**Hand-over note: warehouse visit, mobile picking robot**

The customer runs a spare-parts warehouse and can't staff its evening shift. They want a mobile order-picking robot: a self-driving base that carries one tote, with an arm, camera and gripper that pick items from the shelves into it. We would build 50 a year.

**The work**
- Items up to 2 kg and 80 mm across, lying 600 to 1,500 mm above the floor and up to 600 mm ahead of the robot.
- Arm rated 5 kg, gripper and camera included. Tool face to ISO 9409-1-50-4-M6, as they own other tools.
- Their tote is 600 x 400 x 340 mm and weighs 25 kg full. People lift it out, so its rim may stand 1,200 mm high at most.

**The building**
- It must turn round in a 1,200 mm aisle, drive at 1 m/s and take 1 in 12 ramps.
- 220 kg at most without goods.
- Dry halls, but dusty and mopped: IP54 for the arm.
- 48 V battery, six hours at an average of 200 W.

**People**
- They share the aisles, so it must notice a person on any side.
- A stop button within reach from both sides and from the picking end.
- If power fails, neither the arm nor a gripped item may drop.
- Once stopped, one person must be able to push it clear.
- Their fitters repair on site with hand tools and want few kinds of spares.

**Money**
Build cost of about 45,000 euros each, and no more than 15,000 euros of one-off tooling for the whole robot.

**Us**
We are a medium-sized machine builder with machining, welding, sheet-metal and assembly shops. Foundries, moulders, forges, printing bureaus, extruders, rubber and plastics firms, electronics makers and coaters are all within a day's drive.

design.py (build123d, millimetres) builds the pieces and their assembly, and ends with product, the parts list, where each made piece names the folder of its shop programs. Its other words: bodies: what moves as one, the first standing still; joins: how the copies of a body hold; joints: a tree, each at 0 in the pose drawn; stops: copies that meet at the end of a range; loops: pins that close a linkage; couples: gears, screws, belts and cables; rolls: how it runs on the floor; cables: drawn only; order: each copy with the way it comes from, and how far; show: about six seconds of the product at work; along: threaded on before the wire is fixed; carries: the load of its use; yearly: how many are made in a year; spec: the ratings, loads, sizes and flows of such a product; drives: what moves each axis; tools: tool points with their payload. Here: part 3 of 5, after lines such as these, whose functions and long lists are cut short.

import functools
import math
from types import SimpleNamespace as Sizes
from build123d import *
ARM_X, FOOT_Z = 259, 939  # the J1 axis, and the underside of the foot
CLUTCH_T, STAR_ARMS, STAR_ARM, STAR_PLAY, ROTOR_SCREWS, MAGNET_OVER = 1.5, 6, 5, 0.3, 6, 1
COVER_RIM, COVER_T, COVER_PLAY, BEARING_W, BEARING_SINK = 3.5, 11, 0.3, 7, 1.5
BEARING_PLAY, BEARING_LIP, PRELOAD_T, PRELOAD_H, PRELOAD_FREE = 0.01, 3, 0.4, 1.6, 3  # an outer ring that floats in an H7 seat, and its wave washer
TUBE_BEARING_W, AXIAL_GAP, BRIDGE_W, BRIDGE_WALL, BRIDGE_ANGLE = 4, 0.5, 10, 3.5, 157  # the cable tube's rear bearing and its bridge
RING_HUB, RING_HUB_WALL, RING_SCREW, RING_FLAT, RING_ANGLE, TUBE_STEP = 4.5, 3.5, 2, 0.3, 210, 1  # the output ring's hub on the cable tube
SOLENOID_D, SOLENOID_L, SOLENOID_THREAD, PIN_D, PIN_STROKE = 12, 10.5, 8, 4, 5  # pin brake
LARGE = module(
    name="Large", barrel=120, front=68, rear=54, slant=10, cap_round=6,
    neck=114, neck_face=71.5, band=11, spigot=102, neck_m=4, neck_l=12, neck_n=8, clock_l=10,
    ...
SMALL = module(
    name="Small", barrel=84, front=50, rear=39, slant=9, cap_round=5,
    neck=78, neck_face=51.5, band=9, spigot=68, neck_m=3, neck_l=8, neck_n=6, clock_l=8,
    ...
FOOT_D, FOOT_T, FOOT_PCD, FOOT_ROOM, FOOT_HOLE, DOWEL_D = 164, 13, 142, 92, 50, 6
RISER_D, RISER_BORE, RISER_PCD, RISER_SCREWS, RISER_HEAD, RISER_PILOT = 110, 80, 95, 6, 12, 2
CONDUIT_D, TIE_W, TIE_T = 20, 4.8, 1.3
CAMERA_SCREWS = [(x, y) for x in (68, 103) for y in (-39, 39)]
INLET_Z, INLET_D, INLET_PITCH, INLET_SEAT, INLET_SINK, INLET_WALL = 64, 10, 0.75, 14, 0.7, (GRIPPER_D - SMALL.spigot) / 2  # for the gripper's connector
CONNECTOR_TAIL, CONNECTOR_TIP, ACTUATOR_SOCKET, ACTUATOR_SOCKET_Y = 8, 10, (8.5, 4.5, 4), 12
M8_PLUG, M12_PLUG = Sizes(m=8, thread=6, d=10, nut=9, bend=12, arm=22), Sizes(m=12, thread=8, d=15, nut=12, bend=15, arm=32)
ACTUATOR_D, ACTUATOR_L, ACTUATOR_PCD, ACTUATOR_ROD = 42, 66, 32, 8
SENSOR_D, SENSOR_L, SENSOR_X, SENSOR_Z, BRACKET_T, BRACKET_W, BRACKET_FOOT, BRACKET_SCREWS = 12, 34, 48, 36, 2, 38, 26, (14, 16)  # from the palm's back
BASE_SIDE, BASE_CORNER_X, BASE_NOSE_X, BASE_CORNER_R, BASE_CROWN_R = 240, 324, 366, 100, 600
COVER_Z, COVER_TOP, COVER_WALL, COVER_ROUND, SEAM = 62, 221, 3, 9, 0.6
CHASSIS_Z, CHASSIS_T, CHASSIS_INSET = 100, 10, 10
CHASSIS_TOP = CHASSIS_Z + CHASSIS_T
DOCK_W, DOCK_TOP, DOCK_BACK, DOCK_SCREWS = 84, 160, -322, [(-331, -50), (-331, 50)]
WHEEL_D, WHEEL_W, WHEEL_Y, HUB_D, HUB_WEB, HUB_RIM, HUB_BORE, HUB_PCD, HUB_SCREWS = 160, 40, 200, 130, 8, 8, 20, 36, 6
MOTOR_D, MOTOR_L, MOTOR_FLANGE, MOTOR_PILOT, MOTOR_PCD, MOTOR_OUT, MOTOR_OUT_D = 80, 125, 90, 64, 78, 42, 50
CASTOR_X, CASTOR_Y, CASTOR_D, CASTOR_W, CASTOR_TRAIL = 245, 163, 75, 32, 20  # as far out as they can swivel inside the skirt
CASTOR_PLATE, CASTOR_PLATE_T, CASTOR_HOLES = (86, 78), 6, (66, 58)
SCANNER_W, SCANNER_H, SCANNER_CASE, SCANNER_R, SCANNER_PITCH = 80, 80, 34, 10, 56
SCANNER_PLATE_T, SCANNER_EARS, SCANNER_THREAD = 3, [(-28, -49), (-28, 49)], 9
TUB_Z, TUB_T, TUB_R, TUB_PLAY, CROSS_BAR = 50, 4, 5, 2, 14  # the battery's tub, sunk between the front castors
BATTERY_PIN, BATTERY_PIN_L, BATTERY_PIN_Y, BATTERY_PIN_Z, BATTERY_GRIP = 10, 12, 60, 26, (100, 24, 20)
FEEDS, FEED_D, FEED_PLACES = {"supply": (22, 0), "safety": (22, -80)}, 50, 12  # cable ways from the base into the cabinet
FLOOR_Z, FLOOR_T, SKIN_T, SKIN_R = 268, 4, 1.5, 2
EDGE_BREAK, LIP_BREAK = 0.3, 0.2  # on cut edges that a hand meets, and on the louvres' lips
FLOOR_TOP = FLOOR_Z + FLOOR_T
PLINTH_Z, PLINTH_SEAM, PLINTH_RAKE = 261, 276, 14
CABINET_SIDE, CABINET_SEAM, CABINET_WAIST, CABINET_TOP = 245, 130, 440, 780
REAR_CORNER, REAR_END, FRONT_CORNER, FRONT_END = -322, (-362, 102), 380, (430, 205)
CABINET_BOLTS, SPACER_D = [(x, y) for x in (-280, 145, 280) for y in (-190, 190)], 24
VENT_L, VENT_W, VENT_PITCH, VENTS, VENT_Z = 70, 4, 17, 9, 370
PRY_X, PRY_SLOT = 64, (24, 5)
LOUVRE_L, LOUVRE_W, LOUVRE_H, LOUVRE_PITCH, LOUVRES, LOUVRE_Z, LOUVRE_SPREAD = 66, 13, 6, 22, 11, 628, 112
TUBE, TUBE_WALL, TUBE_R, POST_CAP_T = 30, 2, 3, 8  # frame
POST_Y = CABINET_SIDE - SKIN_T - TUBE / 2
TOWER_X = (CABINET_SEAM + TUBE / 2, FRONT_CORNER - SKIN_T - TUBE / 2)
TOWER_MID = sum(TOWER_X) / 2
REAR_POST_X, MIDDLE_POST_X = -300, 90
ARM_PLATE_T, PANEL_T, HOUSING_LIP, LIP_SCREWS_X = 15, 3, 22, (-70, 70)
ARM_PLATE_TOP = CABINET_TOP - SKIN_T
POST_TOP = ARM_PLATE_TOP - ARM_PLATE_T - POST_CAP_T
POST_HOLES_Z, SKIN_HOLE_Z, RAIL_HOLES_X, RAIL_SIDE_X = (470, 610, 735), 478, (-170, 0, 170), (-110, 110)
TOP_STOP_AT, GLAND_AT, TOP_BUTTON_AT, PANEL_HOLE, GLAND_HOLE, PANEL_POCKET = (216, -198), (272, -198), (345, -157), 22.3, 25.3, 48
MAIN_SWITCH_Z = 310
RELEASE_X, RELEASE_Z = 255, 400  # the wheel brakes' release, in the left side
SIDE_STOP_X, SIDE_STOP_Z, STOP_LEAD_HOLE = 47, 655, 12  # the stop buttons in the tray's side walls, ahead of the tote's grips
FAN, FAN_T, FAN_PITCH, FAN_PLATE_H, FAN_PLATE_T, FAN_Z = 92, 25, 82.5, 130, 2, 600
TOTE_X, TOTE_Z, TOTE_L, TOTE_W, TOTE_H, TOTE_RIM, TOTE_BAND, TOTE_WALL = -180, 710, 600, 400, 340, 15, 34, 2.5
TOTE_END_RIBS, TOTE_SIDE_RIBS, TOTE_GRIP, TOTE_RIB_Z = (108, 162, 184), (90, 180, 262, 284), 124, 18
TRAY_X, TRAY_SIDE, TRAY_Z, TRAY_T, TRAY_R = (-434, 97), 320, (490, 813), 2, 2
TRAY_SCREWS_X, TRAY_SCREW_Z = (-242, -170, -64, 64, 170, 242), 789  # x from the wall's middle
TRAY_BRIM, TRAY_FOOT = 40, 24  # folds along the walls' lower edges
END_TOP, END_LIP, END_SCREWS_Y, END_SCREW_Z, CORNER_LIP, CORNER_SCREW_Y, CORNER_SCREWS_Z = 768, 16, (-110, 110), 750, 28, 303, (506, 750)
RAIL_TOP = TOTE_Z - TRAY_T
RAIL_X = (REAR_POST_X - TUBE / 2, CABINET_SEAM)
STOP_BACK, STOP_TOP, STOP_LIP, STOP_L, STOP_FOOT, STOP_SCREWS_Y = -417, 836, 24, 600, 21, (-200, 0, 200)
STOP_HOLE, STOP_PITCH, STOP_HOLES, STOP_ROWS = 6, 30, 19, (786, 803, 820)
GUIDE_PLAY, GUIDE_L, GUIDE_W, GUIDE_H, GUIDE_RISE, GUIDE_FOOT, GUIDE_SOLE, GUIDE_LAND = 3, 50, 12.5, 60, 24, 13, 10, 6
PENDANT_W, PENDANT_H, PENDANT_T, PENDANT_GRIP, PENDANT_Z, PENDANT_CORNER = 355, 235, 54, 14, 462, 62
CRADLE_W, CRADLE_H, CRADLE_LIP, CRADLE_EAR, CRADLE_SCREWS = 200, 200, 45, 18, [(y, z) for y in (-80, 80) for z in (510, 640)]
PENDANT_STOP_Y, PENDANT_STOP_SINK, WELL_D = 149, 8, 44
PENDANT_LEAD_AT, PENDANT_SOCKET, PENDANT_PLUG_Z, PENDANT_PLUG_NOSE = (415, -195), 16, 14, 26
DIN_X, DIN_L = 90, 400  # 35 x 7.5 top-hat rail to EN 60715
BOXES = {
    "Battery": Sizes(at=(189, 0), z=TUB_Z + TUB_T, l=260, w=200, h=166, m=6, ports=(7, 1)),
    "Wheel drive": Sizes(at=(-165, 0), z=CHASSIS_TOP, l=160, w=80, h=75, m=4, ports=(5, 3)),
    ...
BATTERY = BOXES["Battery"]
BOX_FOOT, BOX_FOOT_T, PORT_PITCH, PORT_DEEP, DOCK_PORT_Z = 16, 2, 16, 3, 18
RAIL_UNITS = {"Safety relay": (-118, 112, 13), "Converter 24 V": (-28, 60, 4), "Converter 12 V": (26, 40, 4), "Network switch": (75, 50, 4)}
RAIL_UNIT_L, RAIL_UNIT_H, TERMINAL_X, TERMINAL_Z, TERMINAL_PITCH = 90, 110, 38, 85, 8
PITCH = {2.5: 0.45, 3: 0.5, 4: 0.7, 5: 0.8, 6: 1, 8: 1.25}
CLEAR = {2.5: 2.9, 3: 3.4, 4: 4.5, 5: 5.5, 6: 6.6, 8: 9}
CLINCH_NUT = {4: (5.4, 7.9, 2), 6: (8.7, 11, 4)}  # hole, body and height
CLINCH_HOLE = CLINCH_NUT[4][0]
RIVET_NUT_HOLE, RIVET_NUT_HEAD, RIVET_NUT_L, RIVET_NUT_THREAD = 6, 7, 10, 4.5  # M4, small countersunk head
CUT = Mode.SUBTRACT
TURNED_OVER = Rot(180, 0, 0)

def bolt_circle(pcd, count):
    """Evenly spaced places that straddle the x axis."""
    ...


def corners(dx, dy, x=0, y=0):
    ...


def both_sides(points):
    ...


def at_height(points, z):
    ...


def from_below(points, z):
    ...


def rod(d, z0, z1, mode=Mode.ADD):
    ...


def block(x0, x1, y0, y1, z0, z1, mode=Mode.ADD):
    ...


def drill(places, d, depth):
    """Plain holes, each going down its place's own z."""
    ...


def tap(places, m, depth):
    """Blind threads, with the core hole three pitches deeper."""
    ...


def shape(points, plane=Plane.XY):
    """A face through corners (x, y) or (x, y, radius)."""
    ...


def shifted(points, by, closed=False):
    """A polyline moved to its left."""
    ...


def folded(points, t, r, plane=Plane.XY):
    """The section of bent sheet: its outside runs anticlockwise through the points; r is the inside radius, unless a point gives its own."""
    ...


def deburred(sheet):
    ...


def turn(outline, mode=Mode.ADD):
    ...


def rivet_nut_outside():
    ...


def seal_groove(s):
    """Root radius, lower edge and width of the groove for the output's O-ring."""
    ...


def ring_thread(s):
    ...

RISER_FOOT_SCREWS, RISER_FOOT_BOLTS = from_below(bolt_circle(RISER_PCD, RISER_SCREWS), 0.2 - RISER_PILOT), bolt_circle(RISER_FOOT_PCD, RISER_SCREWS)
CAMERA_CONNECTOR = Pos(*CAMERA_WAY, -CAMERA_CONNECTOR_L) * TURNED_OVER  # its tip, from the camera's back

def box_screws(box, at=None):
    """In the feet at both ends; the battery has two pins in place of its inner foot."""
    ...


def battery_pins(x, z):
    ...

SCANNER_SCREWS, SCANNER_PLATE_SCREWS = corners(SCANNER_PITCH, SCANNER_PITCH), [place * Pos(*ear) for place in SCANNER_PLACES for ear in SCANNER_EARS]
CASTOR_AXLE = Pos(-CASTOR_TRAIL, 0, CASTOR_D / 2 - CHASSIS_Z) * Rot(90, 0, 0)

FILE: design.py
def make_castor_plate():
    with BuildPart() as plate:
        with BuildSketch():
            RectangleRounded(*CASTOR_PLATE, 10)
            with Locations(*corners(*CASTOR_HOLES)):
                Circle(CLEAR[8] / 2, mode=CUT)
        extrude(amount=-CASTOR_PLATE_T)
        turn([(0, -CASTOR_PLATE_T), (30, -CASTOR_PLATE_T), (27, -12.8), (7, -12.8), (7, -20.2), (10, -20.2), (7, -23), (0, -23)])  # ball race and king pin
    return plate.part


def make_castor_fork():
    half = CASTOR_W / 2 + 5
    with BuildPart() as fork:
        extrude(folded([(half, -CHASSIS_Z), (half, -16), (-half, -16), (-half, -CHASSIS_Z)], 4, 3, Plane.YZ), CASTOR_D, both=True)
        extrude(shape([(28, -16), (-28, -16), (-CASTOR_TRAIL - 14, -75, 10), (-CASTOR_TRAIL + 10, -75, 10), (28, -24)], Plane.XZ), CASTOR_D, both=True, mode=Mode.INTERSECT)
        turn([(0, -16), (28, -16), (27, -13), (0, -13)])
        rod(14.2, 0, -24, CUT)
        with Locations(CASTOR_AXLE):
            Cylinder(6, 2 * half)
    return fork.part


def make_castor_wheel():
    r, w = CASTOR_D / 2, CASTOR_W / 2
    half = [(6.1, w + 0.8), (14, w + 0.8), (14, 8), (r - 12, 8), (r - 12, w), (r, w, 4)]
    with BuildPart() as wheel:
        revolve(shape(half + [(x, -z, *rest) for x, z, *rest in half[::-1]], Plane.XZ), Axis.Z)
    return wheel.part


# ================================================================ electrical units
def port_recesses(b):
    """Keyed sockets in a box's face toward the middle of the robot."""
    (columns, rows), face = b.ports, -math.copysign(b.l / 2, b.at[0])
    with Locations(*[(face, (k - (columns - 1) / 2) * PORT_PITCH, b.h - (row + 1) * PORT_PITCH) for k in range(columns) for row in range(rows)]):
        Box(2 * PORT_DEEP, 12, 11, mode=CUT)


def make_box(name):
    """A unit with ribs on top."""
    b = BOXES[name]
    with BuildPart() as box:
        block(-b.l / 2, b.l / 2, -b.w / 2, b.w / 2, 0, b.h)
        fillet(box.edges().filter_by(Axis.X).group_by(Axis.Z)[-1], 4)
        block(-b.l / 2 - BOX_FOOT, b.l / 2 + BOX_FOOT, -b.w / 2, b.w / 2, 0, BOX_FOOT_T)
        drill(at_height(box_screws(b, (0, 0)), BOX_FOOT_T), CLEAR[b.m], BOX_FOOT_T)
        if name == "Power box":  # the fuse's cap, the isolator's knob and the dock's socket, behind the rear cover
            with Locations(*[Pos(-b.l / 2, 0, z) * Rot(0, -90, 0) for z in (46, 86)]):
                rod(30, 0, 8)
                block(-14, 14, -3, 3, 8, 18)
            with Locations((-b.l / 2, 0, DOCK_PORT_Z)):
                Box(2 * PORT_DEEP, 12, 11, mode=CUT)
        with GridLocations(0, 10, 1, int(b.w / 10) - 2):
            block(-b.l / 2, b.l / 2, -2.5, 2.5, b.h - 6, b.h, CUT)
        port_recesses(b)
    return box.part


def make_battery():
    """A cased pack of 8.6 litres, with two pins and its sockets at the inner end, and a foot and a grip at the outer."""
    b, (grip_w, grip_h, grip_deep) = BATTERY, BATTERY_GRIP
    with BuildPart() as pack:
        block(-b.l / 2, b.l / 2, -b.w / 2, b.w / 2, 0, b.h)
        fillet(pack.edges().filter_by(Axis.X) + pack.edges().group_by(Axis.X)[0], TUB_R)
        block(b.l / 2, b.l / 2 + BOX_FOOT, -0.4 * b.w, 0.4 * b.w, 0, BOX_FOOT_T)
        drill(at_height(box_screws(b, (0, 0)), BOX_FOOT_T), CLEAR[b.m], BOX_FOOT_T)
        block(b.l / 2 - grip_deep, b.l / 2, -grip_w / 2, grip_w / 2, b.h - 2 * grip_h, b.h - grip_h, CUT)
        with Locations(*battery_pins(-b.l / 2, 0)):
            rod(BATTERY_PIN, 0, BATTERY_PIN_L)
        chamfer(pack.edges().group_by(Axis.X)[0], 2)
        port_recesses(b)
    return pack.part


def terminal_y(name, k):
    return (k - (RAIL_UNITS[name][2] - 1) / 2) * TERMINAL_PITCH


def make_din_rail():
    with BuildPart() as rail:
        half = [(13.5, 0), (13.5, 6.5), (17.5, 6.5), (17.5, 7.5), (12.5, 7.5), (12.5, 1)]
        extrude(shape(half + [(-x, z) for x, z in half[::-1]], Plane.XZ), DIN_L / 2, both=True)
        drill(at_height([(0, -DIN_L / 2 + 10), (0, DIN_L / 2 - 10)], 1), CLEAR[4], 1)
    return rail.part


def make_rail_unit(name):
    """Clips round both lips of the rail."""
    _, w, plugs = RAIL_UNITS[name]
    with BuildPart() as unit:
        half = [(17.7, 4), (RAIL_UNIT_L / 2, 4), (RAIL_UNIT_L / 2, TERMINAL_Z), (RAIL_UNIT_L / 2 - 14, TERMINAL_Z), (RAIL_UNIT_L / 2 - 14, RAIL_UNIT_H, 2)]
        slot = [(-16.9, 6.5), (-17.5, 6.5), (-17.5, 7.5), (17.5, 7.5), (17.5, 6.5), (16.9, 6.5)]
        extrude(shape(half + [(-x, z, *r) for x, z, *r in half[::-1]] + slot, Plane.XZ), w / 2, both=True)
        drill(at_height([(x, terminal_y(name, k)) for x in (-TERMINAL_X, TERMINAL_X) for k in range(plugs)], TERMINAL_Z), 5.5, PORT_DEEP)
    return unit.part


def make_scanner():
    """Hangs under its plate, which lies on z = 0."""
    with BuildPart() as scanner:
        with BuildSketch():
            RectangleRounded(SCANNER_W, SCANNER_W, SCANNER_R)
        extrude(amount=-SCANNER_CASE)
        turn([(0, -SCANNER_CASE), (36, -SCANNER_CASE), (28, -SCANNER_H, 2), (0, -SCANNER_H)])
        drill(at_height(SCANNER_SCREWS, 0), 4, SCANNER_THREAD)
    return scanner.part


def make_dock_contacts():
    face, (x, y) = -BASE_NOSE_X + 12, DOCK_SCREWS[1]
    with BuildPart() as dock:
        block(face, DOCK_BACK, -DOCK_W / 2, DOCK_W / 2, CHASSIS_TOP, DOCK_TOP)
        block(x - 7, DOCK_BACK, -y - 8, y + 8, CHASSIS_TOP, CHASSIS_TOP + BOX_FOOT_T)
        for z in (124, 148):
            block(face - 1.5, face, -32, 32, z - 8, z + 8)
        drill(at_height(DOCK_SCREWS, CHASSIS_TOP + BOX_FOOT_T), CLEAR[4], BOX_FOOT_T)
    return dock.part


STOP_TRAVEL = 5


def make_stop_body():
    with BuildPart() as body:
        turn([(0, -13), (11, -13), (11, 0), (14.75, 0), (14.75, 10, 1), (9.15, 10), (9.15, -3), (0, -3)])
    return body.part


def make_stop_head():
    with BuildPart() as head:
        revolve(shape([(0, STOP_TRAVEL - 3), (9, STOP_TRAVEL - 3), (9, 16), (17, 16, 1.5), (17, 32, 6), (0, 32)], Plane.XZ), Axis.Z)
    return head.part


def make_stop_contacts():
    with BuildPart() as contacts:
        block(-14.75, 14.75, -14.75, 14.75, -19, -13)
        with GridLocations(10, 0, 2, 1):
            block(-4.85, 4.85, -17, 17, -47, -19)
    return contacts.part


def make_push_button():
    with BuildPart() as button:
        turn([(0, -30), (10, -30), (10, -16), (11, -16), (11, 0), (12.5, 0), (12.5, 2.2, 0.8), (9.7, 2.2), (9.7, 1.7), (8.5, 1.7), (8.5, 2.5), (0, 2.5)])
    return button.part


def make_rotary_switch():
    with BuildPart() as switch:
        turn([(0, -40), (10, -40), (10, -14), (11, -14), (11, 0), (19, 0), (19, 6, 2), (0, 6)])
        block(-17, 17, -4, 4, 6, 18)
    return switch.part


def make_gland():
    with BuildPart() as gland:
        turn([(CONDUIT_D / 2 + 0.5, -11), (12.5, -11), (12.5, 0), (17, 0), (17, 5), (14.5, 5), (14.5, 12, 2), (CONDUIT_D / 2 + 0.5, 12)])
    return gland.part


def make_grommet(hole, t):
    r = hole / 2
    with BuildPart() as grommet:
        turn([(r - 2.5, -1.5), (r + 1.5, -1.5), (r + 1.5, 0), (r, 0), (r, t), (r + 3, t), (r + 3, t + 2), (r - 2.5, t + 2)])
    return grommet.part

def make_fan_frame():
    with BuildPart() as frame:
        with BuildSketch():
            RectangleRounded(FAN, FAN, 4)
            Circle(FAN / 2 - 2, mode=CUT)
            with Locations(*corners(FAN_PITCH, FAN_PITCH)):
                Circle(2.15, mode=CUT)
        extrude(amount=FAN_T)
        rod(37, 0, 3)
        rod(8, 0, 15)
        with PolarLocations(0, 2, angular_range=180):
            block(-FAN / 2 + 1, FAN / 2 - 1, -2, 2, 0, 3)
    return frame.part


def make_fan_rotor():
    with BuildPart() as rotor:
        turn([(4.05, 3.2), (18.5, 3.2), (18.5, FAN_T - 0.5, 1.5), (0, FAN_T - 0.5), (0, 15.1), (4.05, 15.1)])
        with Locations(*[Rot(0, 0, k * 360 / 7) * Pos(0, 0, 14) * Rot(40, 0, 0) for k in range(7)]):
            block(14, 41, -12, 12, -0.6, 0.6)
    return rotor.part


PENDANT_STOP = Pos(PENDANT_GRIP + PENDANT_T - 3 - PENDANT_STOP_SINK, PENDANT_STOP_Y, PENDANT_H / 2) * Rot(0, 90, 0)


def make_pendant():
    """Stands on z = 0, with its grip against the wall at x = 0."""
    with BuildPart() as pendant:
        with BuildSketch(Plane.YZ.offset(PENDANT_GRIP + 3)):
            with Locations((0, PENDANT_H / 2)):
                RectangleRounded(PENDANT_W - 8, PENDANT_H, 20)
        extrude(amount=PENDANT_T - 6)
        block(0, PENDANT_GRIP + 3, -60, 60, 20, PENDANT_H - 40)
        block(PENDANT_GRIP + PENDANT_T - 4, PENDANT_GRIP + PENDANT_T, -125, 125, 50, PENDANT_H - 25, CUT)  # touch screen
        with Locations(*[(0, y, z) for y in (-PENDANT_W / 2, PENDANT_W / 2) for z in (0, PENDANT_H)]):
            block(0, 100, -PENDANT_CORNER, PENDANT_CORNER, -PENDANT_CORNER, PENDANT_CORNER, CUT)
        block(PENDANT_GRIP - 3, PENDANT_GRIP + 3, -90, -70, 88, 148)
        with Locations(PENDANT_STOP):  # the stop button's collar
            rod(WELL_D, 0, PENDANT_STOP_SINK, CUT)
            rod(29.5, 0, 10)
            rod(18.3, -3, 10, CUT)
    return pendant.part


def make_pendant_socket():
    with BuildPart() as panel_socket:
        turn([(0, -14), (PENDANT_SOCKET / 2, -14), (PENDANT_SOCKET / 2, 0), (10, 0), (10, 3), (7, 3), (7, 7), (0, 7)])
        block(5, 8, -8, 8, 3, 7, CUT)  # keys the plug
    return panel_socket.part


def make_pendant_plug():
    with BuildPart() as plug:
        turn([(7, 3), (9.5, 3), (9.5, PENDANT_PLUG_Z + 6, 2), (0, PENDANT_PLUG_Z + 6), (0, 7), (7, 7)])
        block(5, 7.5, -5, 5, 3, 7)
        with Locations(Pos(0, 0, PENDANT_PLUG_Z) * Rot(-90, 0, 0)):
            rod(10, 0, PENDANT_PLUG_NOSE)
    return plug.part


def make_pendant_corner():
    with BuildPart() as corner:
        extrude(shape([(0, 0), (PENDANT_CORNER, 0, 8), (PENDANT_CORNER, PENDANT_CORNER, 24), (0, PENDANT_CORNER, 8)], Plane.YZ), PENDANT_T / 2, both=True)
        fillet(corner.faces().sort_by(Axis.X)[0].edges() + corner.faces().sort_by(Axis.X)[-1].edges(), 6)
    return corner.part


# ================================================================ cabinet: frame
REAR_PLAN = [(CABINET_SEAM - SEAM, CABINET_SIDE), (REAR_CORNER, CABINET_SIDE), REAR_END, (REAR_END[0], -REAR_END[1]), (REAR_CORNER, -CABINET_SIDE), (CABINET_SEAM - SEAM, -CABINET_SIDE)]
FRONT_PLAN = [(CABINET_SEAM + SEAM, -CABINET_SIDE), (FRONT_CORNER, -CABINET_SIDE), (FRONT_END[0], -FRONT_END[1]), FRONT_END, (FRONT_CORNER, CABINET_SIDE),
              (CABINET_SEAM + SEAM, CABINET_SIDE)]
DIN_SCREWS = [(DIN_X, side * (DIN_L / 2 - 10)) for side in (-1, 1)]
FLOOR_THREADS = box_screws(BOXES["Arm controller"]) + box_screws(BOXES["Vision computer"]) + DIN_SCREWS


def make_cabinet_floor():
    with BuildPart() as part:
        with BuildSketch():
            add(shape([(*p, 3) for p in shifted(REAR_PLAN[1:-1] + FRONT_PLAN[1:-1], SKIN_T + 0.1, closed=True)]))
            for points, d in ((CABINET_BOLTS, CLEAR[8]), (FEEDS.values(), FEED_D)):
                with Locations(*points):
                    Circle(d / 2, mode=CUT)
        extrude(amount=FLOOR_T)
        drill(at_height(FLOOR_THREADS, FLOOR_T), 4, FLOOR_T)
    return part.part


def on_tube(z, heading):
    """A place on the wall of a frame tube that runs along z."""
    return Rot(0, 0, heading) * Pos(TUBE / 2, 0, z) * Rot(0, 90, 0)


RAIL_L = RAIL_X[1] - RAIL_X[0]
FRAME_TUBES = {  # length, and the holes for rivet nuts, which also vent the tube
    "Tower post": (POST_TOP - FLOOR_TOP, [on_tube(z - FLOOR_TOP, 0) for z in POST_HOLES_Z]),
    "Rear post": (RAIL_TOP - TUBE - FLOOR_TOP, [on_tube(SKIN_HOLE_Z - FLOOR_TOP, 0)]),
    "Side rail": (RAIL_L, [on_tube(RAIL_L / 2 + x, 0) for x in RAIL_HOLES_X] + [on_tube(RAIL_L / 2 + x, 90) for x in RAIL_SIDE_X]),
    "Cross rail": (2 * POST_Y - TUBE, [on_tube(POST_Y - TUBE / 2, 0)]),
}


def frame_tube(name):
    length, holes = FRAME_TUBES[name]
    with BuildPart() as part:
        with BuildSketch():
            RectangleRounded(TUBE, TUBE, TUBE_R)
            RectangleRounded(TUBE - 2 * TUBE_WALL, TUBE - 2 * TUBE_WALL, TUBE_R - TUBE_WALL, mode=CUT)
        extrude(amount=length)
        with Locations(*holes):
            add(Solid.revolve(shape([(0, -RIVET_NUT_L), *rivet_nut_outside(), (0, 0)], Plane.XZ), 360, Axis.Z), mode=CUT)
    return part.part


def make_tower_post():
    return frame_tube("Tower post")


def make_rear_post():
    return frame_tube("Rear post")


def make_side_rail():
    return frame_tube("Side rail")


def make_cross_rail():
    return frame_tube("Cross rail")


def make_post_cap():
    with BuildPart() as part:
        with BuildSketch():
            RectangleRounded(TUBE, TUBE, TUBE_R)
        extrude(amount=POST_CAP_T)
        drill([Pos(0, 0, POST_CAP_T)], 8, POST_CAP_T)
    return part.part


def make_fan_plate():
    with BuildPart() as part:
        with BuildSketch():
            RectangleRounded(TOWER_X[1] - TOWER_X[0], FAN_PLATE_H, 3)
            Circle(FAN / 2 - 2, mode=CUT)
        extrude(amount=FAN_PLATE_T)
        drill(at_height(corners(FAN_PITCH, FAN_PITCH), FAN_PLATE_T), CLINCH_HOLE, FAN_PLATE_T)
    return part.part


TOWER_POSTS, SIDE_POSTS = both_sides([(x, POST_Y) for x in TOWER_X]), both_sides([(REAR_POST_X, POST_Y), (MIDDLE_POST_X, POST_Y)])
LIP_SCREWS = both_sides([(TOWER_MID + x, CABINET_SIDE - HOUSING_LIP + 8) for x in LIP_SCREWS_X])
RISER_SEAT = [(ARM_X + x, y) for x, y in RISER_FOOT_BOLTS]
PANEL_UNITS = [(TOP_STOP_AT, PANEL_HOLE), (GLAND_AT, GLAND_HOLE), (TOP_BUTTON_AT, PANEL_HOLE)]
ARM_PLATE_SINK = 8.5


def arm_plate_body():
    """The cabinet's top; its upper face lies on z = 0."""
    with BuildPart() as part:
        with BuildSketch():
            with Locations((TOWER_MID, 0)):
                RectangleRounded(TOWER_X[1] - TOWER_X[0] + TUBE - 1, 2 * (CABINET_SIDE - SKIN_T - SKIN_R), 4)
        extrude(amount=-ARM_PLATE_T)
        drill([Pos(ARM_X, 0)], RISER_D + 0.1, RISER_PILOT)
        drill([Pos(ARM_X, 0)], FOOT_HOLE, ARM_PLATE_T)
        drill(at_height(RISER_SEAT, 0), 8, ARM_PLATE_T)
        drill(at_height(TOWER_POSTS, 0), CLEAR[8], ARM_PLATE_T)
        drill(at_height(TOWER_POSTS, 0), 15, ARM_PLATE_SINK)
        tap(at_height(LIP_SCREWS, 0), 4, 8)
        for at, d in PANEL_UNITS:
            drill([Pos(*at)], d, ARM_PLATE_T)
            drill([Pos(*at, -PANEL_T)], PANEL_POCKET, ARM_PLATE_T)
    return part.part


def make_arm_plate():
    return deburred(arm_plate_body())


# ================================================================ cabinet: skins
FACING_FRONT, FACING_REAR = Rot(0, 90, 0), Rot(0, -90, 0)


def facing_side(side):
    return Rot(-90 * side, 0, 0)


RAIL_MID = sum(RAIL_X) / 2
REAR_SKIN_SCREWS = [Pos(RAIL_MID + x, side * CABINET_SIDE, RAIL_TOP - TUBE / 2) * facing_side(side) for side in (-1, 1) for x in RAIL_SIDE_X]
TRAY_FOOT_SCREWS = [Pos(x, side * CABINET_SIDE, SKIN_HOLE_Z) * facing_side(side) for side in (-1, 1) for x in (REAR_POST_X, MIDDLE_POST_X)]
MAIN_SWITCH = Pos(REAR_END[0], 0, MAIN_SWITCH_Z) * FACING_REAR
BRAKE_RELEASE = Pos(RELEASE_X, CABINET_SIDE, RELEASE_Z) * facing_side(1)
SIDE_STOPS = [Pos(SIDE_STOP_X, side * TRAY_SIDE, SIDE_STOP_Z) * facing_side(side) for side in (-1, 1)]
STOP_INLETS = [p * Pos(5, 0, CABINET_SIDE - TRAY_SIDE) for p in SIDE_STOPS]  # for their leads, in the rear skin behind them


def skin(plan, top):
    """Its sides stand over the plinths; its end goes down round the floor's edge."""
    first, *end, last = [Vector(p) for p in plan[1:-1]]
    lower = [first + (end[0] - first).normalized() * 2 * SKIN_R, *end, last + (end[-1] - last).normalized() * 2 * SKIN_R]
    extrude(folded(plan, SKIN_T, SKIN_R, Plane.XY.offset(PLINTH_SEAM)), top - PLINTH_SEAM)
    extrude(folded([(p.X, p.Y) for p in lower], SKIN_T, SKIN_R, Plane.XY.offset(FLOOR_Z)), PLINTH_SEAM - FLOOR_Z)


def plinth_sheet():
    """A strip along the floor's edge, under the skins' sides."""
    back, front, top = REAR_CORNER + SKIN_R, FRONT_CORNER - SKIN_R, PLINTH_SEAM - SEAM
    with BuildPart() as part:
        extrude(shape([(back, PLINTH_Z, 2), (front - PLINTH_RAKE, PLINTH_Z, 2), (front, top), (back, top)], Plane.XZ), SKIN_T / 2, both=True)
    return part.part


def make_plinth():
    return deburred(plinth_sheet())


def rear_skin_sheet():
    with BuildPart() as part:
        skin(REAR_PLAN, RAIL_TOP - 3)
        drill(REAR_SKIN_SCREWS + TRAY_FOOT_SCREWS, 5, SKIN_T)
        drill([MAIN_SWITCH], PANEL_HOLE, SKIN_T)
        drill(STOP_INLETS, STOP_LEAD_HOLE, SKIN_T)
        for side in (-1, 1):  # air inlets in the slanted corners
            a, b = Vector(REAR_CORNER, side * CABINET_SIDE, VENT_Z), Vector(REAR_END[0], side * REAR_END[1], VENT_Z)
            with BuildSketch(Plane((a + b) / 2, b - a, (b - a).cross(Vector(0, 0, 1)))):
                with GridLocations(0, VENT_PITCH, 1, VENTS):
                    SlotOverall(VENT_L, VENT_W)
            extrude(amount=2 * SKIN_T, both=True, mode=CUT)
        with BuildSketch(Plane.XZ):  # a notch at each side, to prise the skin off
            with Locations((PRY_X, PLINTH_SEAM)):
                SlotOverall(*PRY_SLOT)
        extrude(amount=CABINET_SIDE, both=True, mode=CUT)
    return part.part


def make_rear_skin():
    return deburred(rear_skin_sheet())


def front_skin_sheet():
    with BuildPart() as part:
        skin(FRONT_PLAN, CABINET_WAIST)
        drill([BRAKE_RELEASE], PANEL_HOLE, SKIN_T)
    return part.part


def make_front_skin():
    return deburred(front_skin_sheet())


def make_ledge():
    """Closes the front skin ahead of the posts."""
    _, (x0, y0), (x1, y1), *_ = shifted(FRONT_PLAN, SKIN_T + 0.1)
    with BuildPart() as part:
        extrude(shape([(x0, y0), (x1, y1, 2), (x1, -y1, 2), (x0, -y0)]), SKIN_T)
        drill([Pos(*PENDANT_LEAD_AT, SKIN_T)], PENDANT_SOCKET + 0.2, SKIN_T)
    return part.part


HOUSING_SCREWS = [Pos(FRONT_CORNER, side * POST_Y, z) * FACING_FRONT for side in (-1, 1) for z in POST_HOLES_Z]
CRADLE_NUTS = [Pos(FRONT_CORNER - SKIN_T, y, z) * FACING_REAR for y, z in CRADLE_SCREWS]
LOUVRE_PLACES = [(TOWER_MID + x, LOUVRE_Z + (k - (LOUVRES - 1) / 2) * LOUVRE_PITCH) for x in (-LOUVRE_SPREAD / 2, LOUVRE_SPREAD / 2) for k in range(LOUVRES)]
HOUSING_Z = CABINET_WAIST + SEAM


def louvre_hood(drop):
    """A hood over z = 0 that is open at -y; its underside is the same shape, one thickness lower."""
    l, w, h = LOUVRE_L / 2, LOUVRE_W / 2, LOUVRE_H
    with BuildPart() as hood:
        extrude(shape([(-w, -drop), (w, -drop), (-w, h - drop)], Plane.YZ), l, both=True)
        extrude(shape([(-l, -drop), (l, -drop), (l - h, h - drop), (h - l, h - drop)], Plane.XZ), w, both=True, mode=Mode.INTERSECT)
    return hood.part


@functools.cache
def housing_sheet():
    """The upper housing before its louvres are formed."""
    side_y, back = CABINET_SIDE, CABINET_SEAM + SEAM
    bend = SKIN_T + SKIN_R
    with BuildPart() as part:
        extrude(folded([(back, -side_y), (FRONT_CORNER, -side_y), (FRONT_CORNER, side_y), (back, side_y)], SKIN_T, SKIN_R, Plane.XY.offset(HOUSING_Z)),
                CABINET_TOP - bend - 2 - HOUSING_Z)
        extrude(shape([(FRONT_CORNER - SKIN_T, -side_y + bend + 2), (FRONT_CORNER, -side_y + bend + 2), (FRONT_CORNER, side_y - bend - 2), (FRONT_CORNER - SKIN_T, side_y - bend - 2)],
                      Plane.XY.offset(HOUSING_Z)), ARM_PLATE_TOP - HOUSING_Z)
        for side in (-1, 1):  # lips on the arm plate
            lip = [(side * side_y, CABINET_TOP - 20), (side * side_y, CABINET_TOP), (side * (side_y - HOUSING_LIP), CABINET_TOP)]
            extrude(folded(lip[::side], SKIN_T, SKIN_R, Plane.YZ.offset(back)), FRONT_CORNER - bend - 2 - back, dir=(1, 0, 0))
        drill(HOUSING_SCREWS + at_height(LIP_SCREWS, CABINET_TOP), 5, SKIN_T)
        drill([p * TURNED_OVER * Pos(0, 0, SKIN_T) for p in CRADLE_NUTS], CLINCH_HOLE, SKIN_T)
    return part.part


def louvre_frames():
    return [Plane((x, side * CABINET_SIDE, z), (-side, 0, 0), (0, side, 0)).location for side in (-1, 1) for x, z in LOUVRE_PLACES]


def make_upper_housing():
    with BuildPart() as hood:
        add(louvre_hood(0))
        chamfer(hood.edges().group_by(Axis.Y)[0].sort_by(Axis.Z)[1:], LIP_BREAK)
    with BuildPart() as part:
        add(deburred(housing_sheet()))
        with Locations(*louvre_frames()):
            add(hood.part)
            add(louvre_hood(SKIN_T), mode=CUT)
    return part.part


def cradle_sheet():
    front, low = FRONT_CORNER + PENDANT_GRIP + PENDANT_T + 2 * TRAY_T - 2, PENDANT_Z - TRAY_T
    with BuildPart() as part:
        extrude(folded([(FRONT_CORNER, low + CRADLE_H), (FRONT_CORNER, low), (front + 1, low), (front + 1, low + CRADLE_LIP)], TRAY_T, TRAY_R, Plane.XZ), CRADLE_W / 2, both=True)
        x, y = FRONT_CORNER + CRADLE_EAR, CRADLE_W / 2 + 2 * (TRAY_T + TRAY_R)  # ears that stop the pendant sideways
        extrude(folded([(x, y), (FRONT_CORNER, y), (FRONT_CORNER, -y), (x, -y)], TRAY_T, TRAY_R, Plane.XY.offset(low + CRADLE_LIP)), CRADLE_H - CRADLE_LIP)
        drill([Pos(FRONT_CORNER + TRAY_T, y, z) * FACING_FRONT for y, z in CRADLE_SCREWS], 5, TRAY_T)
    return part.part


def make_pendant_cradle():
    return deburred(cradle_sheet())


# ================================================================ tray and tote
TRAY_MID = sum(TRAY_X) / 2
TRAY_BACK = TRAY_X[0] + TRAY_T
PAN_SCREWS = both_sides([(RAIL_MID + x, POST_Y) for x in RAIL_HOLES_X]) + [(REAR_POST_X, 0)]
STOP_SCREWS = [(STOP_BACK + STOP_FOOT - 9, y) for y in STOP_SCREWS_Y]
TOTE_FOOT = (TOTE_W - 2 * TOTE_RIM, TOTE_L - 2 * TOTE_RIM)
GUIDE_PLACES = [Pos(x, y, TOTE_Z) * Rot(0, 0, turn_) for (x, y), turn_ in zip(corners(TOTE_W + 2 * GUIDE_PLAY, TOTE_L + 2 * GUIDE_PLAY, TOTE_X), (180, 90, 270, 0))]
GUIDE_SCREWS = [(-GUIDE_FOOT / 2, 12 - GUIDE_L), (12 - GUIDE_L, -GUIDE_FOOT / 2)]
SIDE_WALL_SCREWS = [Pos(TRAY_MID + x, side * TRAY_SIDE, TRAY_SCREW_Z) * facing_side(side) for side in (-1, 1) for x in TRAY_SCREWS_X]
END_WALL_SCREWS = [Pos(TRAY_X[0], y, END_SCREW_Z) * FACING_REAR for y in END_SCREWS_Y]
CORNER_SCREWS = [Pos(TRAY_X[0], side * CORNER_SCREW_Y, z) * FACING_REAR for side in (-1, 1) for z in CORNER_SCREWS_Z]
PAN_FRONT_SCREWS = [Pos(CABINET_SEAM - TRAY_T, side * POST_Y, POST_HOLES_Z[-1]) * FACING_REAR for side in (-1, 1)]


PAN_NUTS = [place * Pos(*p) for place in GUIDE_PLACES for p in GUIDE_SCREWS] + [p * Pos(0, 0, -TRAY_T) for p in SIDE_WALL_SCREWS + END_WALL_SCREWS]


def on_side(places, side):
    return [p for p in places if p.position.Y * side > 0]


def corner_nuts(side):
    return [p * Pos(0, 0, -TRAY_T) for p in on_side(CORNER_SCREWS, side)]


def tote_pan_sheet():
    side, low, room = TRAY_SIDE - TRAY_T, RAIL_TOP, END_LIP
    with BuildPart() as part:
        extrude(folded([(-side, TRAY_Z[1] - 4), (-side, low), (side, low), (side, TRAY_Z[1] - 4)], TRAY_T, TRAY_R, Plane.YZ.offset(TRAY_BACK + room)),
                TRAY_X[1] - 4 - TRAY_BACK - room, dir=(1, 0, 0))
        extrude(folded([(TRAY_BACK, END_TOP - 6), (TRAY_BACK, low), (TRAY_MID, low)], TRAY_T, TRAY_R, Plane.XZ), TRAY_SIDE - CORNER_LIP - 4, both=True)
        extrude(folded([(TRAY_MID, low), (CABINET_SEAM, low), (CABINET_SEAM, ARM_PLATE_TOP)], TRAY_T, TRAY_R, Plane.XZ), CABINET_SIDE, both=True)
        drill(at_height(PAN_SCREWS + STOP_SCREWS, TOTE_Z) + PAN_FRONT_SCREWS, 5, TRAY_T)
        drill(PAN_NUTS, CLINCH_HOLE, TRAY_T)
    return part.part


def make_tote_pan():
    return deburred(tote_pan_sheet())


def tray_side(side):
    """Its lower edge is folded in, and stands on the cabinet's side."""
    (low, top), bend, t = TRAY_Z, TRAY_T + TRAY_R, TRAY_T
    back, post = TRAY_BACK + bend + 2, REAR_POST_X - TUBE / 2
    corner = [(TRAY_X[1], side * TRAY_SIDE), (TRAY_BACK, side * TRAY_SIDE), (TRAY_BACK, side * (TRAY_SIDE - CORNER_LIP))]
    brim = [(TRAY_SIDE, low + 2 * bend), (TRAY_SIDE, low, bend), (CABINET_SIDE + t, low, TRAY_R), (CABINET_SIDE + t, low - TRAY_FOOT), (CABINET_SIDE, low - TRAY_FOOT),
            (CABINET_SIDE, low + t, bend), (TRAY_SIDE - t, low + t, TRAY_R), (TRAY_SIDE - t, low + 2 * bend)]
    mitre = [(back, TRAY_SIDE - bend), (back + TRAY_BRIM, TRAY_SIDE - bend - TRAY_BRIM), (post, TRAY_SIDE - bend - TRAY_BRIM), (post, 0), (back, 0)]
    with BuildPart() as part:
        extrude(shape([(side * y, *rest) for y, *rest in brim], Plane.YZ.offset(back)), TRAY_X[1] - back, dir=(1, 0, 0))
        extrude(shape([(x, side * y) for x, y in mitre]), top, mode=CUT)
        extrude(folded(corner[::side], t, TRAY_R, Plane.XY.offset(low + bend + 2)), top - low - bend - 2)
        block(TRAY_BACK, back, 0, side * TRAY_SIDE, END_TOP - 6, top, CUT)  # the lip ends under the end wall's
        drill(on_side(SIDE_WALL_SCREWS + [p * Pos(0, 0, t) for p in TRAY_FOOT_SCREWS], side), 5, t)
        drill(corner_nuts(side), CLINCH_HOLE, t)
        drill(on_side(SIDE_STOPS, side), PANEL_HOLE, t)
    return part.part


def make_left_tray_wall():
    return deburred(tray_side(1))


def make_right_tray_wall():
    return deburred(tray_side(-1))


def tray_end():
    x, half, bend = TRAY_X[0], TRAY_SIDE - TRAY_T - 1, TRAY_T + TRAY_R
    with BuildPart() as part:
        extrude(folded([(x + END_LIP, END_TOP), (x, END_TOP), (x, TRAY_Z[0]), (x + TRAY_BRIM, TRAY_Z[0])], TRAY_T, TRAY_R, Plane.XZ), half, both=True)
        for side in (-1, 1):  # mitres on the lower fold
            extrude(shape([(x + bend, side * half), (x + bend + TRAY_BRIM, side * half), (x + bend + TRAY_BRIM, side * (half - TRAY_BRIM))]), TRAY_Z[0] + bend, mode=CUT)
        drill(END_WALL_SCREWS + CORNER_SCREWS, 5, TRAY_T)
    return part.part


def make_tray_end_wall():
    return deburred(tray_end())


def tote_stop_sheet():
    with BuildPart() as part:
        extrude(folded([(STOP_BACK + STOP_LIP, STOP_TOP), (STOP_BACK, STOP_TOP), (STOP_BACK, TOTE_Z), (STOP_BACK + STOP_FOOT, TOTE_Z)], SKIN_T, SKIN_R, Plane.XZ), STOP_L / 2, both=True)
        drill([Pos(STOP_BACK, (k - (STOP_HOLES - 1) / 2) * STOP_PITCH, z) * FACING_REAR for k in range(STOP_HOLES) for z in STOP_ROWS], STOP_HOLE, SKIN_T)
        drill(at_height(STOP_SCREWS, TOTE_Z + SKIN_T), CLINCH_HOLE, SKIN_T)
    return part.part


def make_tote_stop():
    return deburred(tote_stop_sheet())


def make_tote_guide():
    """An angle round one corner of the tote's lowest rib; its lead-in catches a tote that is set down 14 aside."""
    def square(to, z):
        return shape([(to, to), (-GUIDE_L - 1, to), (-GUIDE_L - 1, -GUIDE_L - 1), (to, -GUIDE_L - 1)], Plane.XY.offset(z))

    with BuildPart() as part:
        block(-GUIDE_L, GUIDE_W, -GUIDE_L, GUIDE_W, 0, GUIDE_H)
        chamfer([e for e in part.edges().group_by(Axis.Z)[0] if max(e.center().X, e.center().Y) > GUIDE_W - 0.01], TRAY_R)  # clear of the pan's bend
        extrude(square(-GUIDE_FOOT, 0), GUIDE_H, mode=CUT)
        extrude(square(0, GUIDE_SOLE), GUIDE_H, mode=CUT)
        loft([square(0, GUIDE_RISE), square(GUIDE_W - 1.5, GUIDE_H)], ruled=True, mode=CUT)
        drill(at_height(GUIDE_SCREWS, GUIDE_SOLE), CLEAR[4], GUIDE_SOLE)
        drill(at_height(GUIDE_SCREWS, GUIDE_SOLE), 8.5, GUIDE_SOLE - GUIDE_LAND)
    return part.part


def make_tote():
    """A 600 x 400 stacking container; it stands on z = 0."""
    (w, l), top, t = TOTE_FOOT, TOTE_H, TOTE_WALL
    low = TOTE_RIB_Z
    with BuildPart() as tote:
        with BuildSketch():
            RectangleRounded(w, l, 8)
        extrude(amount=top)
        with BuildSketch(*[Plane.XY.offset(z) for z in (top - 3, top - TOTE_BAND, low)]):
            RectangleRounded(TOTE_W, TOTE_L, 12)
        extrude(amount=3)
        with Locations(*[(side * x, 0) for x in TOTE_END_RIBS for side in (-1, 1)]):
            block(-t / 2, t / 2, 1 - TOTE_L / 2, TOTE_L / 2 - 1, low, top)
        with Locations(*[(0, side * y) for y in TOTE_SIDE_RIBS for side in (-1, 1)]):
            block(1 - TOTE_W / 2, TOTE_W / 2 - 1, -t / 2, t / 2, low, top)
        for side in (-1, 1):  # hand grips in the rim
            block(-TOTE_GRIP / 2, TOTE_GRIP / 2, side * (TOTE_L / 2 - t), side * TOTE_L / 2, top - TOTE_BAND, top - 14)
        for z0, z1 in ((4 + t, top), (0, 4)):
            with BuildSketch(Plane.XY.offset(z0)):
                RectangleRounded(w - 2 * t, l - 2 * t, 8 - t)
            extrude(amount=z1 - z0, mode=CUT)
    return tote.part


# ================================================================ what each piece is made of, or bought as
ORANGE, BLACK, LIGHT_GREY, MID_GREY, DARK_GREY, WHITE = "#f08a24 paint", "#1b1b1d paint", "#c4c5c0 paint", "#a4a7a9 paint", "#74746f paint", "#d9d8d2 paint"
ALUMINIUM, STEEL, SHEET_STEEL = "aluminium 6061-T6", "mild steel S235", "steel DC01"
MODULE_PIECES = {
    "housing": ("aluminium A356", ORANGE), "output flange": (ALUMINIUM, "aluminium"), "cable tube": (ALUMINIUM, "aluminium"), "rotor shaft": ("aluminium 7075-T6", "#6b6a64 anodised"),
    "brake star": ("spring steel", "bright steel"), "clutch ring": ("phosphor bronze", "bronze"), "motor cover": (ALUMINIUM, "aluminium"),
    "cap": ("PA12", "#1b1b1d plastic"), "cap gasket": ("foam", "black rubber"),
    "drive board": ("FR4", "green"), "band": ("rubber EPDM", "black rubber"),
}
MADE = {
    **{f"{s.name} {name}": made for s in (LARGE, SMALL) for name, made in MODULE_PIECES.items()},
    "Wide band": ("rubber EPDM", "black rubber"), "Root band": ("rubber EPDM", "black rubber"), "Upper arm": (ALUMINIUM, ORANGE), "Elbow": ("aluminium A356", ORANGE),
    "Forearm tube": (ALUMINIUM, ORANGE), "Forearm root": (ALUMINIUM, ORANGE), "Forearm end": (ALUMINIUM, ORANGE), "Riser foot": (ALUMINIUM, "#a9a9ad anodised"),
    "Foot": (ALUMINIUM, "black anodised"), "Riser head": (ALUMINIUM, "black anodised"), "Riser": (ALUMINIUM, "#a9a9ad anodised"), "Tool flange": (ALUMINIUM, "black anodised"),
    "Camera plate": (ALUMINIUM, "aluminium"), "Camera hood": ("PA12", "#e6e0dc plastic"), "Coupling": (ALUMINIUM, "black anodised"), "Gripper body": (ALUMINIUM, "#85868c anodised"),
    "Spool": ("phosphor bronze", "bronze"), "Palm": (ALUMINIUM, "#85868c anodised"), "Crank": ("stainless steel 304", "stainless steel"),
    "Outer link": ("stainless steel 304", "stainless steel"), "Sensor bracket": ("stainless steel 304", "stainless steel"),
    "Finger": (ALUMINIUM, "#1c2650 anodised"), "Finger pad": ("rubber NBR", "#2c5a48 rubber"),
    "Chassis plate": (STEEL, BLACK), "Chassis beam": (STEEL, BLACK), "Cover stay": (STEEL, BLACK), "Skirt": (SHEET_STEEL, BLACK), "Deck": (STEEL, BLACK),
    "Base lid": ("ABS", "#15162c plastic"), "Spacer": (ALUMINIUM, "black anodised"), "Scanner plate": (ALUMINIUM, "aluminium"),
    **{f"{name} cover": ("PA12", WHITE) for name in ("Front left", "Front right", "Rear left", "Rear right", "Side")},
    "Front window": ("acrylic", "#14142e plastic"), "Rear window": ("acrylic", "#14142e plastic"),
    "Rocker": (ALUMINIUM, "aluminium"), "Clevis": (ALUMINIUM, "aluminium"), "Castor foot": (STEEL, BLACK), "Wheel hub": (ALUMINIUM, "aluminium"),
    "Battery tub": (STEEL, BLACK),
    **{name: (STEEL, DARK_GREY) for name in ("Cabinet floor", *FRAME_TUBES, "Post cap")},
    **{name: (SHEET_STEEL, DARK_GREY) for name in ("Fan plate", "Rear skin", "Front skin", "Ledge")},
    "Arm plate": (ALUMINIUM, "#c9cbcd anodised"), "Upper housing": (SHEET_STEEL, MID_GREY), "Pendant cradle": (SHEET_STEEL, BLACK), "Tote pan": (SHEET_STEEL, LIGHT_GREY),
    "Left tray wall": (SHEET_STEEL, LIGHT_GREY), "Right tray wall": (SHEET_STEEL, LIGHT_GREY), "Tray end wall": (SHEET_STEEL, LIGHT_GREY), "Tote stop": (SHEET_STEEL, "#dddde0 paint"),
    "Tote guide": ("PA12", "#55565a plastic"), "Large bridge": (ALUMINIUM, "aluminium"), "Small bridge": (ALUMINIUM, "aluminium"),
    "Front skirt": (SHEET_STEEL, BLACK), "Plinth": (SHEET_STEEL, DARK_GREY),
}
PIECES = {name: {"folder": name.lower().replace(" ", "_"), "material": material, "finish": finish} for name, (material, finish) in MADE.items()}


def thread(m, places, depth, male=False, pitch=None):
    return [{"male": male, "d": m, "pitch": pitch or PITCH[m], "from": tuple(p.position), "to": tuple((p * Pos(0, 0, -depth)).position)} for p in places]


def unit(sold_as, material, **parts):
    """The parts of one bought unit: name=(finish, grams) or (finish, grams, threads)."""
    for name, (finish, grams, *threads) in parts.items():
        PIECES[name.replace("_", " ")] = {"bought": sold_as, "material": material, "finish": finish, "grams": grams, **({"threads": threads[0]} if threads else {})}


def plug_thread(s, tip=Pos(), male=True):
    return thread(s.m, [tip], s.thread + male, male, 1)


def module_units(s, reducer, reducer_grams, motor, motor_grams, bearing, tube_bearing, spring):
    n = s.name
    unit(reducer, "alloy steel", **{
        f"{n} reducer case": ("grey steel", reducer_grams[0]),
        f"{n} reducer output": ("bright steel", reducer_grams[1], thread(s.gear_m, at_height(bolt_circle(s.out_pcd, s.gear_n), s.front), 2 * s.gear_m)),
        f"{n} wave generator": ("bright steel", reducer_grams[2], thread(3, from_below(bolt_circle(s.in_pcd, ROTOR_SCREWS), s.input), 6.5))})
    unit(motor, "electrical steel", **{f"{n} stator": ("grey steel", motor_grams[0]), f"{n} windings": ("copper", motor_grams[1]), f"{n} magnet rotor": ("nickel", motor_grams[2])})
    unit(f"magnetic encoder ring {s.ring} with press-on hub, and reader, incremental, 16384 steps with index, 3.3 V", "stainless steel 430",
         **{f"{n} motor ring": ("blackened steel", round(s.ring / 2.5)), f"{n} motor reader": ("black plastic", 3)})
    unit(f"magnetic encoder ring {s.ring} with set-screw hub, and reader, absolute, 19 bit, 3.3 V", "stainless steel 430",
         **{f"{n} output ring": ("blackened steel", round(0.75 * s.ring), thread(3, [ring_thread(s)], RING_HUB_WALL)), f"{n} output reader": ("black plastic", 3)})
    for ring in ("inner", "outer"):
        PIECES[f"{n} bearing {ring} ring"] = {"bought": bearing}
    unit(f"thin section ball bearing {tube_bearing}, {s.tube_seat} x {s.tube_bearing} x {TUBE_BEARING_W}, shielded, clearance C2", "bearing steel 100Cr6",
         **{f"{n} tube bearing inner ring": ("bright steel", round(0.11 * s.tube_seat, 1)), f"{n} tube bearing outer ring": ("bright steel", round(0.12 * s.tube_bearing, 1))})
    unit(spring, "spring steel", **{f"{n} wave spring": ("bright steel", round(0.09 * s.wave[0] * s.wave_t, 1))})
    unit(f"wave spring washer for a {s.bearing} bearing, {s.preload[0]} x {s.preload[1]} x {PRELOAD_T}, free height {PRELOAD_FREE}, 50 N at {PRELOAD_H}", "spring steel",
         **{f"{n} bearing spring": ("bright steel", round(0.024 * s.bearing, 1))})
    PIECES[f"{n} wave spring"]["flexible"] = PIECES[f"{n} bearing spring"]["flexible"] = True
    PIECES[f"{n} output seal"] = {"bought": f"ORING {2 * seal_groove(s)[0]:.0f}x{s.seal}"}


module_units(LARGE, "strain wave reducer, high-torque hollow unit 25 with crossed roller bearing, 100 to 1, 87 N m at 2000 rpm, average 140 N m, peak 204 N m", (1400, 420, 200),
             "frameless torque motor 85 x 23, bore 51, 48 V, 2.4 N m at 2600 rpm, 15 A, peak 2.9 N m, 18 A", (290, 190, 195), "BEARING 6805", 6704,
             f"wave spring washer, four waves, 51.6 x 43.5 x 0.5, free height {LARGE.wave_free}, 140 N at {LARGE.wave_h}")
module_units(SMALL, "strain wave reducer, hollow unit 17 with crossed roller bearing, flange 78, 100 to 1, 24 N m, peak 54 N m", (560, 200, 110),
             "frameless torque motor 60 x 10, bore 33, 48 V, 0.35 N m at 4000 rpm, 4 A, peak 0.5 N m, 5.5 A", (68, 70, 54), "BEARING 6804", 6702,
             f"wave spring washer, four waves, 39.6 x 33.2 x 0.45, free height {SMALL.wave_free}, 70 N at {SMALL.wave_h}")
unit("tubular brake solenoid 12 x 21.5 with pin and return spring, 48 V 2 W, stroke 5", "steel",
     Brake_solenoid=("zinc steel", 11, thread(SOLENOID_THREAD, [Pos()], COVER_T, True)), Brake_pin=("bright steel", 2))
unit("cable tie 4.8 with conduit loop, for a 96 tube", "PA6", Upper_arm_tie=("black plastic", 3))
unit("cable tie 4.8 with conduit loop, for a 76 tube", "PA6", Forearm_tie=("black plastic", 3))
unit("cable tie 4.8 x 500", "PA6", Camera_strap=("black plastic", 3))
unit("diffuse photoelectric sensor M12 with M8 connector, range 200, 24 V 20 mA", "brass",
     Item_sensor=("nickel", 20, thread(SENSOR_D, [Pos()], 10, True, 1) + plug_thread(M8_PLUG, Pos(0, 0, SENSOR_L))),
     Sensor_nut=("nickel", 4, thread(SENSOR_D, [Pos(0, 0, -BRACKET_T)], 5, False, 1)))
unit("structured-light 3D camera, 12 V 8 W, Ethernet, with M12 hybrid connector", "aluminium",
     Camera=("#e4e2dc paint", 380, thread(4, from_below(CAMERA_SCREWS, 0), 8) + plug_thread(M12_PLUG, CAMERA_CONNECTOR)))
unit("angled cord plug M12, Y-coded, 8 poles, 30 V 6 A and Ethernet", "TPU", Camera_plug=("black plastic", 16, plug_thread(M12_PLUG, male=False)))
unit("angled cord plug M8, A-coded, 4 poles, 30 V 4 A", "TPU", Tool_plug=("black plastic", 6, plug_thread(M8_PLUG, male=False)))
unit("panel connector M8, A-coded, 4 poles, 30 V 4 A, front mount M10 x 0.75, with leads to a JST PH plug", "brass",
     Gripper_connector=("nickel", 7, thread(INLET_D, [Pos()], CONNECTOR_TAIL, True, INLET_PITCH) + plug_thread(M8_PLUG, Pos(0, 0, CONNECTOR_TIP))))

unit("servo linear actuator 42 with ball screw, encoder, power-off brake and drive, 24 V 2 A, CAN, 900 N, stroke 10", "steel",
     Gripper_actuator=("black paint", 330, thread(3, at_height(bolt_circle(ACTUATOR_PCD, 4), 0), 6)), Actuator_rod=("bright steel", 30, thread(4, [Pos()], 10)))
unit("brushless servo gear motor 48 V 400 W, planetary gearbox 20 to 1, 24 N m, with safety-rated sine encoder and power-off brake", "steel",
     Wheel_motor=("black paint", 3400, thread(6, at_height(bolt_circle(MOTOR_PCD, 4), 0), 11.5)),
     Wheel_motor_output=("bright steel", 500, thread(6, at_height(bolt_circle(HUB_PCD, HUB_SCREWS), MOTOR_OUT), 10)))
unit("polyurethane tyre 160 x 40, bore 130, 92 Shore A", "TPU", Tyre=("#3a3a3c rubber", 320))
unit("flanged sintered bronze bush 16 x 22 x 12, flange 28 x 3, ISO 2795", "sintered bronze", Rocker_bush=("bronze", 19))
unit("heavy-duty plate castor 100 high with a 75 x 32 polyurethane wheel on ball bearings, 200 kg", "zinc steel", Castor_plate=("zinc steel", 440), Castor_fork=("zinc steel", 350),
     Castor_wheel=("grey plastic", 260))
unit("lithium iron phosphate battery 48 V 30 Ah, 60 A, with protection board, thermistor and CAN", "steel", Battery=("#1b1b1d paint", 14500))
unit("two-axis servo drive 48 V, 2 x 25 A, CAN, with safe stop 1, safe torque off, encoder outputs, and brake outputs with a release input", "aluminium",
     Wheel_drive=("black anodised", 750))
unit("power distribution box 48 V with isolator, 60 A fuse, branch fuses, shunt, two contactors, charge relay and CAN monitor board", "steel", Power_box=("#1b1b1d paint", 1200))
unit("navigation and motion controller with inertial sensor, radio and two CAN buses, 24 V 20 W", "aluminium", Base_controller=("black anodised", 1100))
unit("arm controller 48 V 20 A, 30 A for 2 s, with 24 V logic, CAN, switched 24 V 3 A tool port, braking resistor, safe stops 1 and 2, and safe position outputs", "steel",
     Arm_controller=("#3b3d40 paint", 11000))
unit("fanless vision computer 24 V 60 W", "aluminium", Vision_computer=("black anodised", 3600))
unit("configurable safety relay 24 V, PL e, twelve two-channel inputs, speed monitor for two encoders, ten two-channel outputs, for top-hat rail", "PA6",
     Safety_relay=("yellow plastic", 780))
unit("DC converter 48 V to 24 V, 10 A, for top-hat rail", "aluminium", Converter_24_V=("aluminium", 600))
unit("DC converter 48 V to 12 V, 5 A, for top-hat rail", "aluminium", Converter_12_V=("aluminium", 350))
unit("five-port Ethernet switch 24 V, for top-hat rail", "steel", Network_switch=("#2f4f7f paint", 350))
unit(f"top-hat rail 35 x 7.5 x {DIN_L}, EN 60715", "galvanised steel DX51D", Top_hat_rail=("zinc steel", 140))
unit("safety laser scanner 275 degrees, PL d, protective field 3 m, range 10 m, eight field sets by three input pairs, two OSSD outputs, 24 V 4 W, Ethernet", "aluminium",
     Scanner=("black plastic", 670, thread(4, at_height(SCANNER_SCREWS, 0), SCANNER_THREAD)))
unit("charging contact block, two poles, 60 V 30 A, dead until the charge relay closes", "PA6", Dock_contacts=("black plastic", 190))
unit("blue LED light strip in a PVC sleeve, 24 V 12 W, closed ring", "PVC", Light_strip=("#38d8ff plastic", 130))
unit("emergency stop button 22 mm, 34 mm head, twist release, 2 NC", "PA6", Stop_body=("yellow plastic", 14, thread(22, [Pos()], 13, True, 1.5)), Stop_head=("red plastic", 9),
     Stop_nut=("grey plastic", 4, thread(22, [Pos(0, 0, -PANEL_T)], 5, False, 1.5)), Stop_contacts=("grey plastic", 28))
unit("panel push button 22 mm, momentary, lit 24 V", "stainless steel 304", Push_button=("#9cc4f5 plastic", 34, thread(22, [Pos()], 16, True, 1)),
     Button_nut=("nickel", 5, thread(22, [Pos(0, 0, -PANEL_T)], 5, False, 1)))
unit("rotary main switch 22 mm, 60 V 10 A, for the contactor coils", "PA6", Main_switch=("black plastic", 45, thread(22, [Pos()], 14, True, 1.5)),
     Switch_nut=("black plastic", 4, thread(22, [Pos(0, 0, -SKIN_T)], 5, False, 1.5)))
unit("rotary selector switch 22 mm, latching, 60 V 6 A, one contact that closes and two that open", "PA6",
     Brake_release=("black plastic", 45, thread(22, [Pos()], 14, True, 1.5)), Release_nut=("black plastic", 4, thread(22, [Pos(0, 0, -SKIN_T)], 5, False, 1.5)))
unit("conduit gland M25 for 20 mm conduit", "PA6", Gland=("black plastic", 12, thread(25, [Pos()], 11, True, 1.5)), Gland_nut=("black plastic", 4, thread(25, [Pos()], 5, False, 1.5)))
unit("rubber grommet for a 50 hole in 4 mm plate", "rubber", Grommet=("black rubber", 5))
unit("rubber grommet for a 12 hole in 1.5 mm sheet", "rubber", Lead_grommet=("black rubber", 1))
unit("circular connector M16, 12 poles, 60 V 3 A: panel socket and right-angle plug", "brass", Pendant_socket=("nickel", 18, thread(PENDANT_SOCKET, [Pos()], 14, True, 1.5)),
     Socket_nut=("nickel", 5, thread(PENDANT_SOCKET, [Pos(0, 0, -SKIN_T)], 5, False, 1.5)), Pendant_plug=("black plastic", 22))
unit("axial fan 92 x 92 x 25, 24 V 2 W, 87 m3/h", "PBT-GF30", Fan_frame=("black plastic", 52), Fan_rotor=("dark grey plastic", 34))
unit("teach pendant with 12 inch touch screen, emergency stop, three-position enabling key and corner bumpers, 12 V 10 W", "ABS", Pendant=("#1b1b1d plastic", 1400),
     Pendant_stop=("red plastic", 9), Pendant_corner=("#e8643c plastic", 50))
unit("stacking container 600 x 400 x 340", "PP", Tote=("#55565e plastic", 2600))
unit("blind rivet nut M4, small countersunk head, sheet 0.5-3, steel", "zinc steel",
     Rivet_nut=("zinc steel", 1.1, thread(4, [Pos(0, 0, RIVET_NUT_THREAD - RIVET_NUT_L)], RIVET_NUT_THREAD)))
PIECES.update({f"Clinch nut M{m}": {"bought": f"CLINCH M{m}"} for m in CLINCH_NUT})

# ================================================================ where each copy sits, and the order of assembly
PLACES, BODIES, JOINS, JOINTS, COUPLES, DRIVES, STOPS, LOOPS = {}, {"chassis": []}, [], [], [], [], [], []
STANDARDS = {"Cap screw": "ISO4762", "Button screw": "ISO7380", "Sunk screw": "ISO10642", "Set screw": "ISO4026"}
UP, DOWN, FRONT, REAR, LEFT, RIGHT = Vector(0, 0, 1), Vector(0, 0, -1), Vector(1, 0, 0), Vector(-1, 0, 0), Vector(0, 1, 0), Vector(0, -1, 0)
HERE = Location()


def way(place, x=0, y=0, z=1):
    return (place * Pos(x, y, z)).position - place.position


def put(piece, body, *places):
    """Places copies of a piece on a body, and gives their names."""
    known = PLACES.setdefault(piece, [])
    names = [f"{piece}-{len(known) + k + 1}" for k in range(len(places))]
    known += places
    BODIES.setdefault(body, []).extend(names)
    return names


def step(copies, comes_from=None, travel=150):
    return [{"put": copies, **({"from": tuple(comes_from), "travel": travel} if comes_from else {})}]


def group(name, steps, comes_from, travel):
    return [{"group": name, "steps": steps}, *step(["@" + name], comes_from, travel)]


def inserted(piece, body, places, travel):
    """Copies that each go in down their own z."""
    ways = {}
    for name, place in zip(put(piece, body, *places), places):
        ways.setdefault(tuple(round(v, 5) for v in way(place)), []).append(name)
    return [s for w, names in ways.items() for s in step(names, Vector(w), travel)]


def screws(kind, m, length, body, places, reach=5):
    PIECES[f"{kind} M{m}x{length}"] = {"bought": f"{STANDARDS[kind]} M{m}x{length}"}
    return inserted(f"{kind} M{m}x{length}", body, places, length + reach)
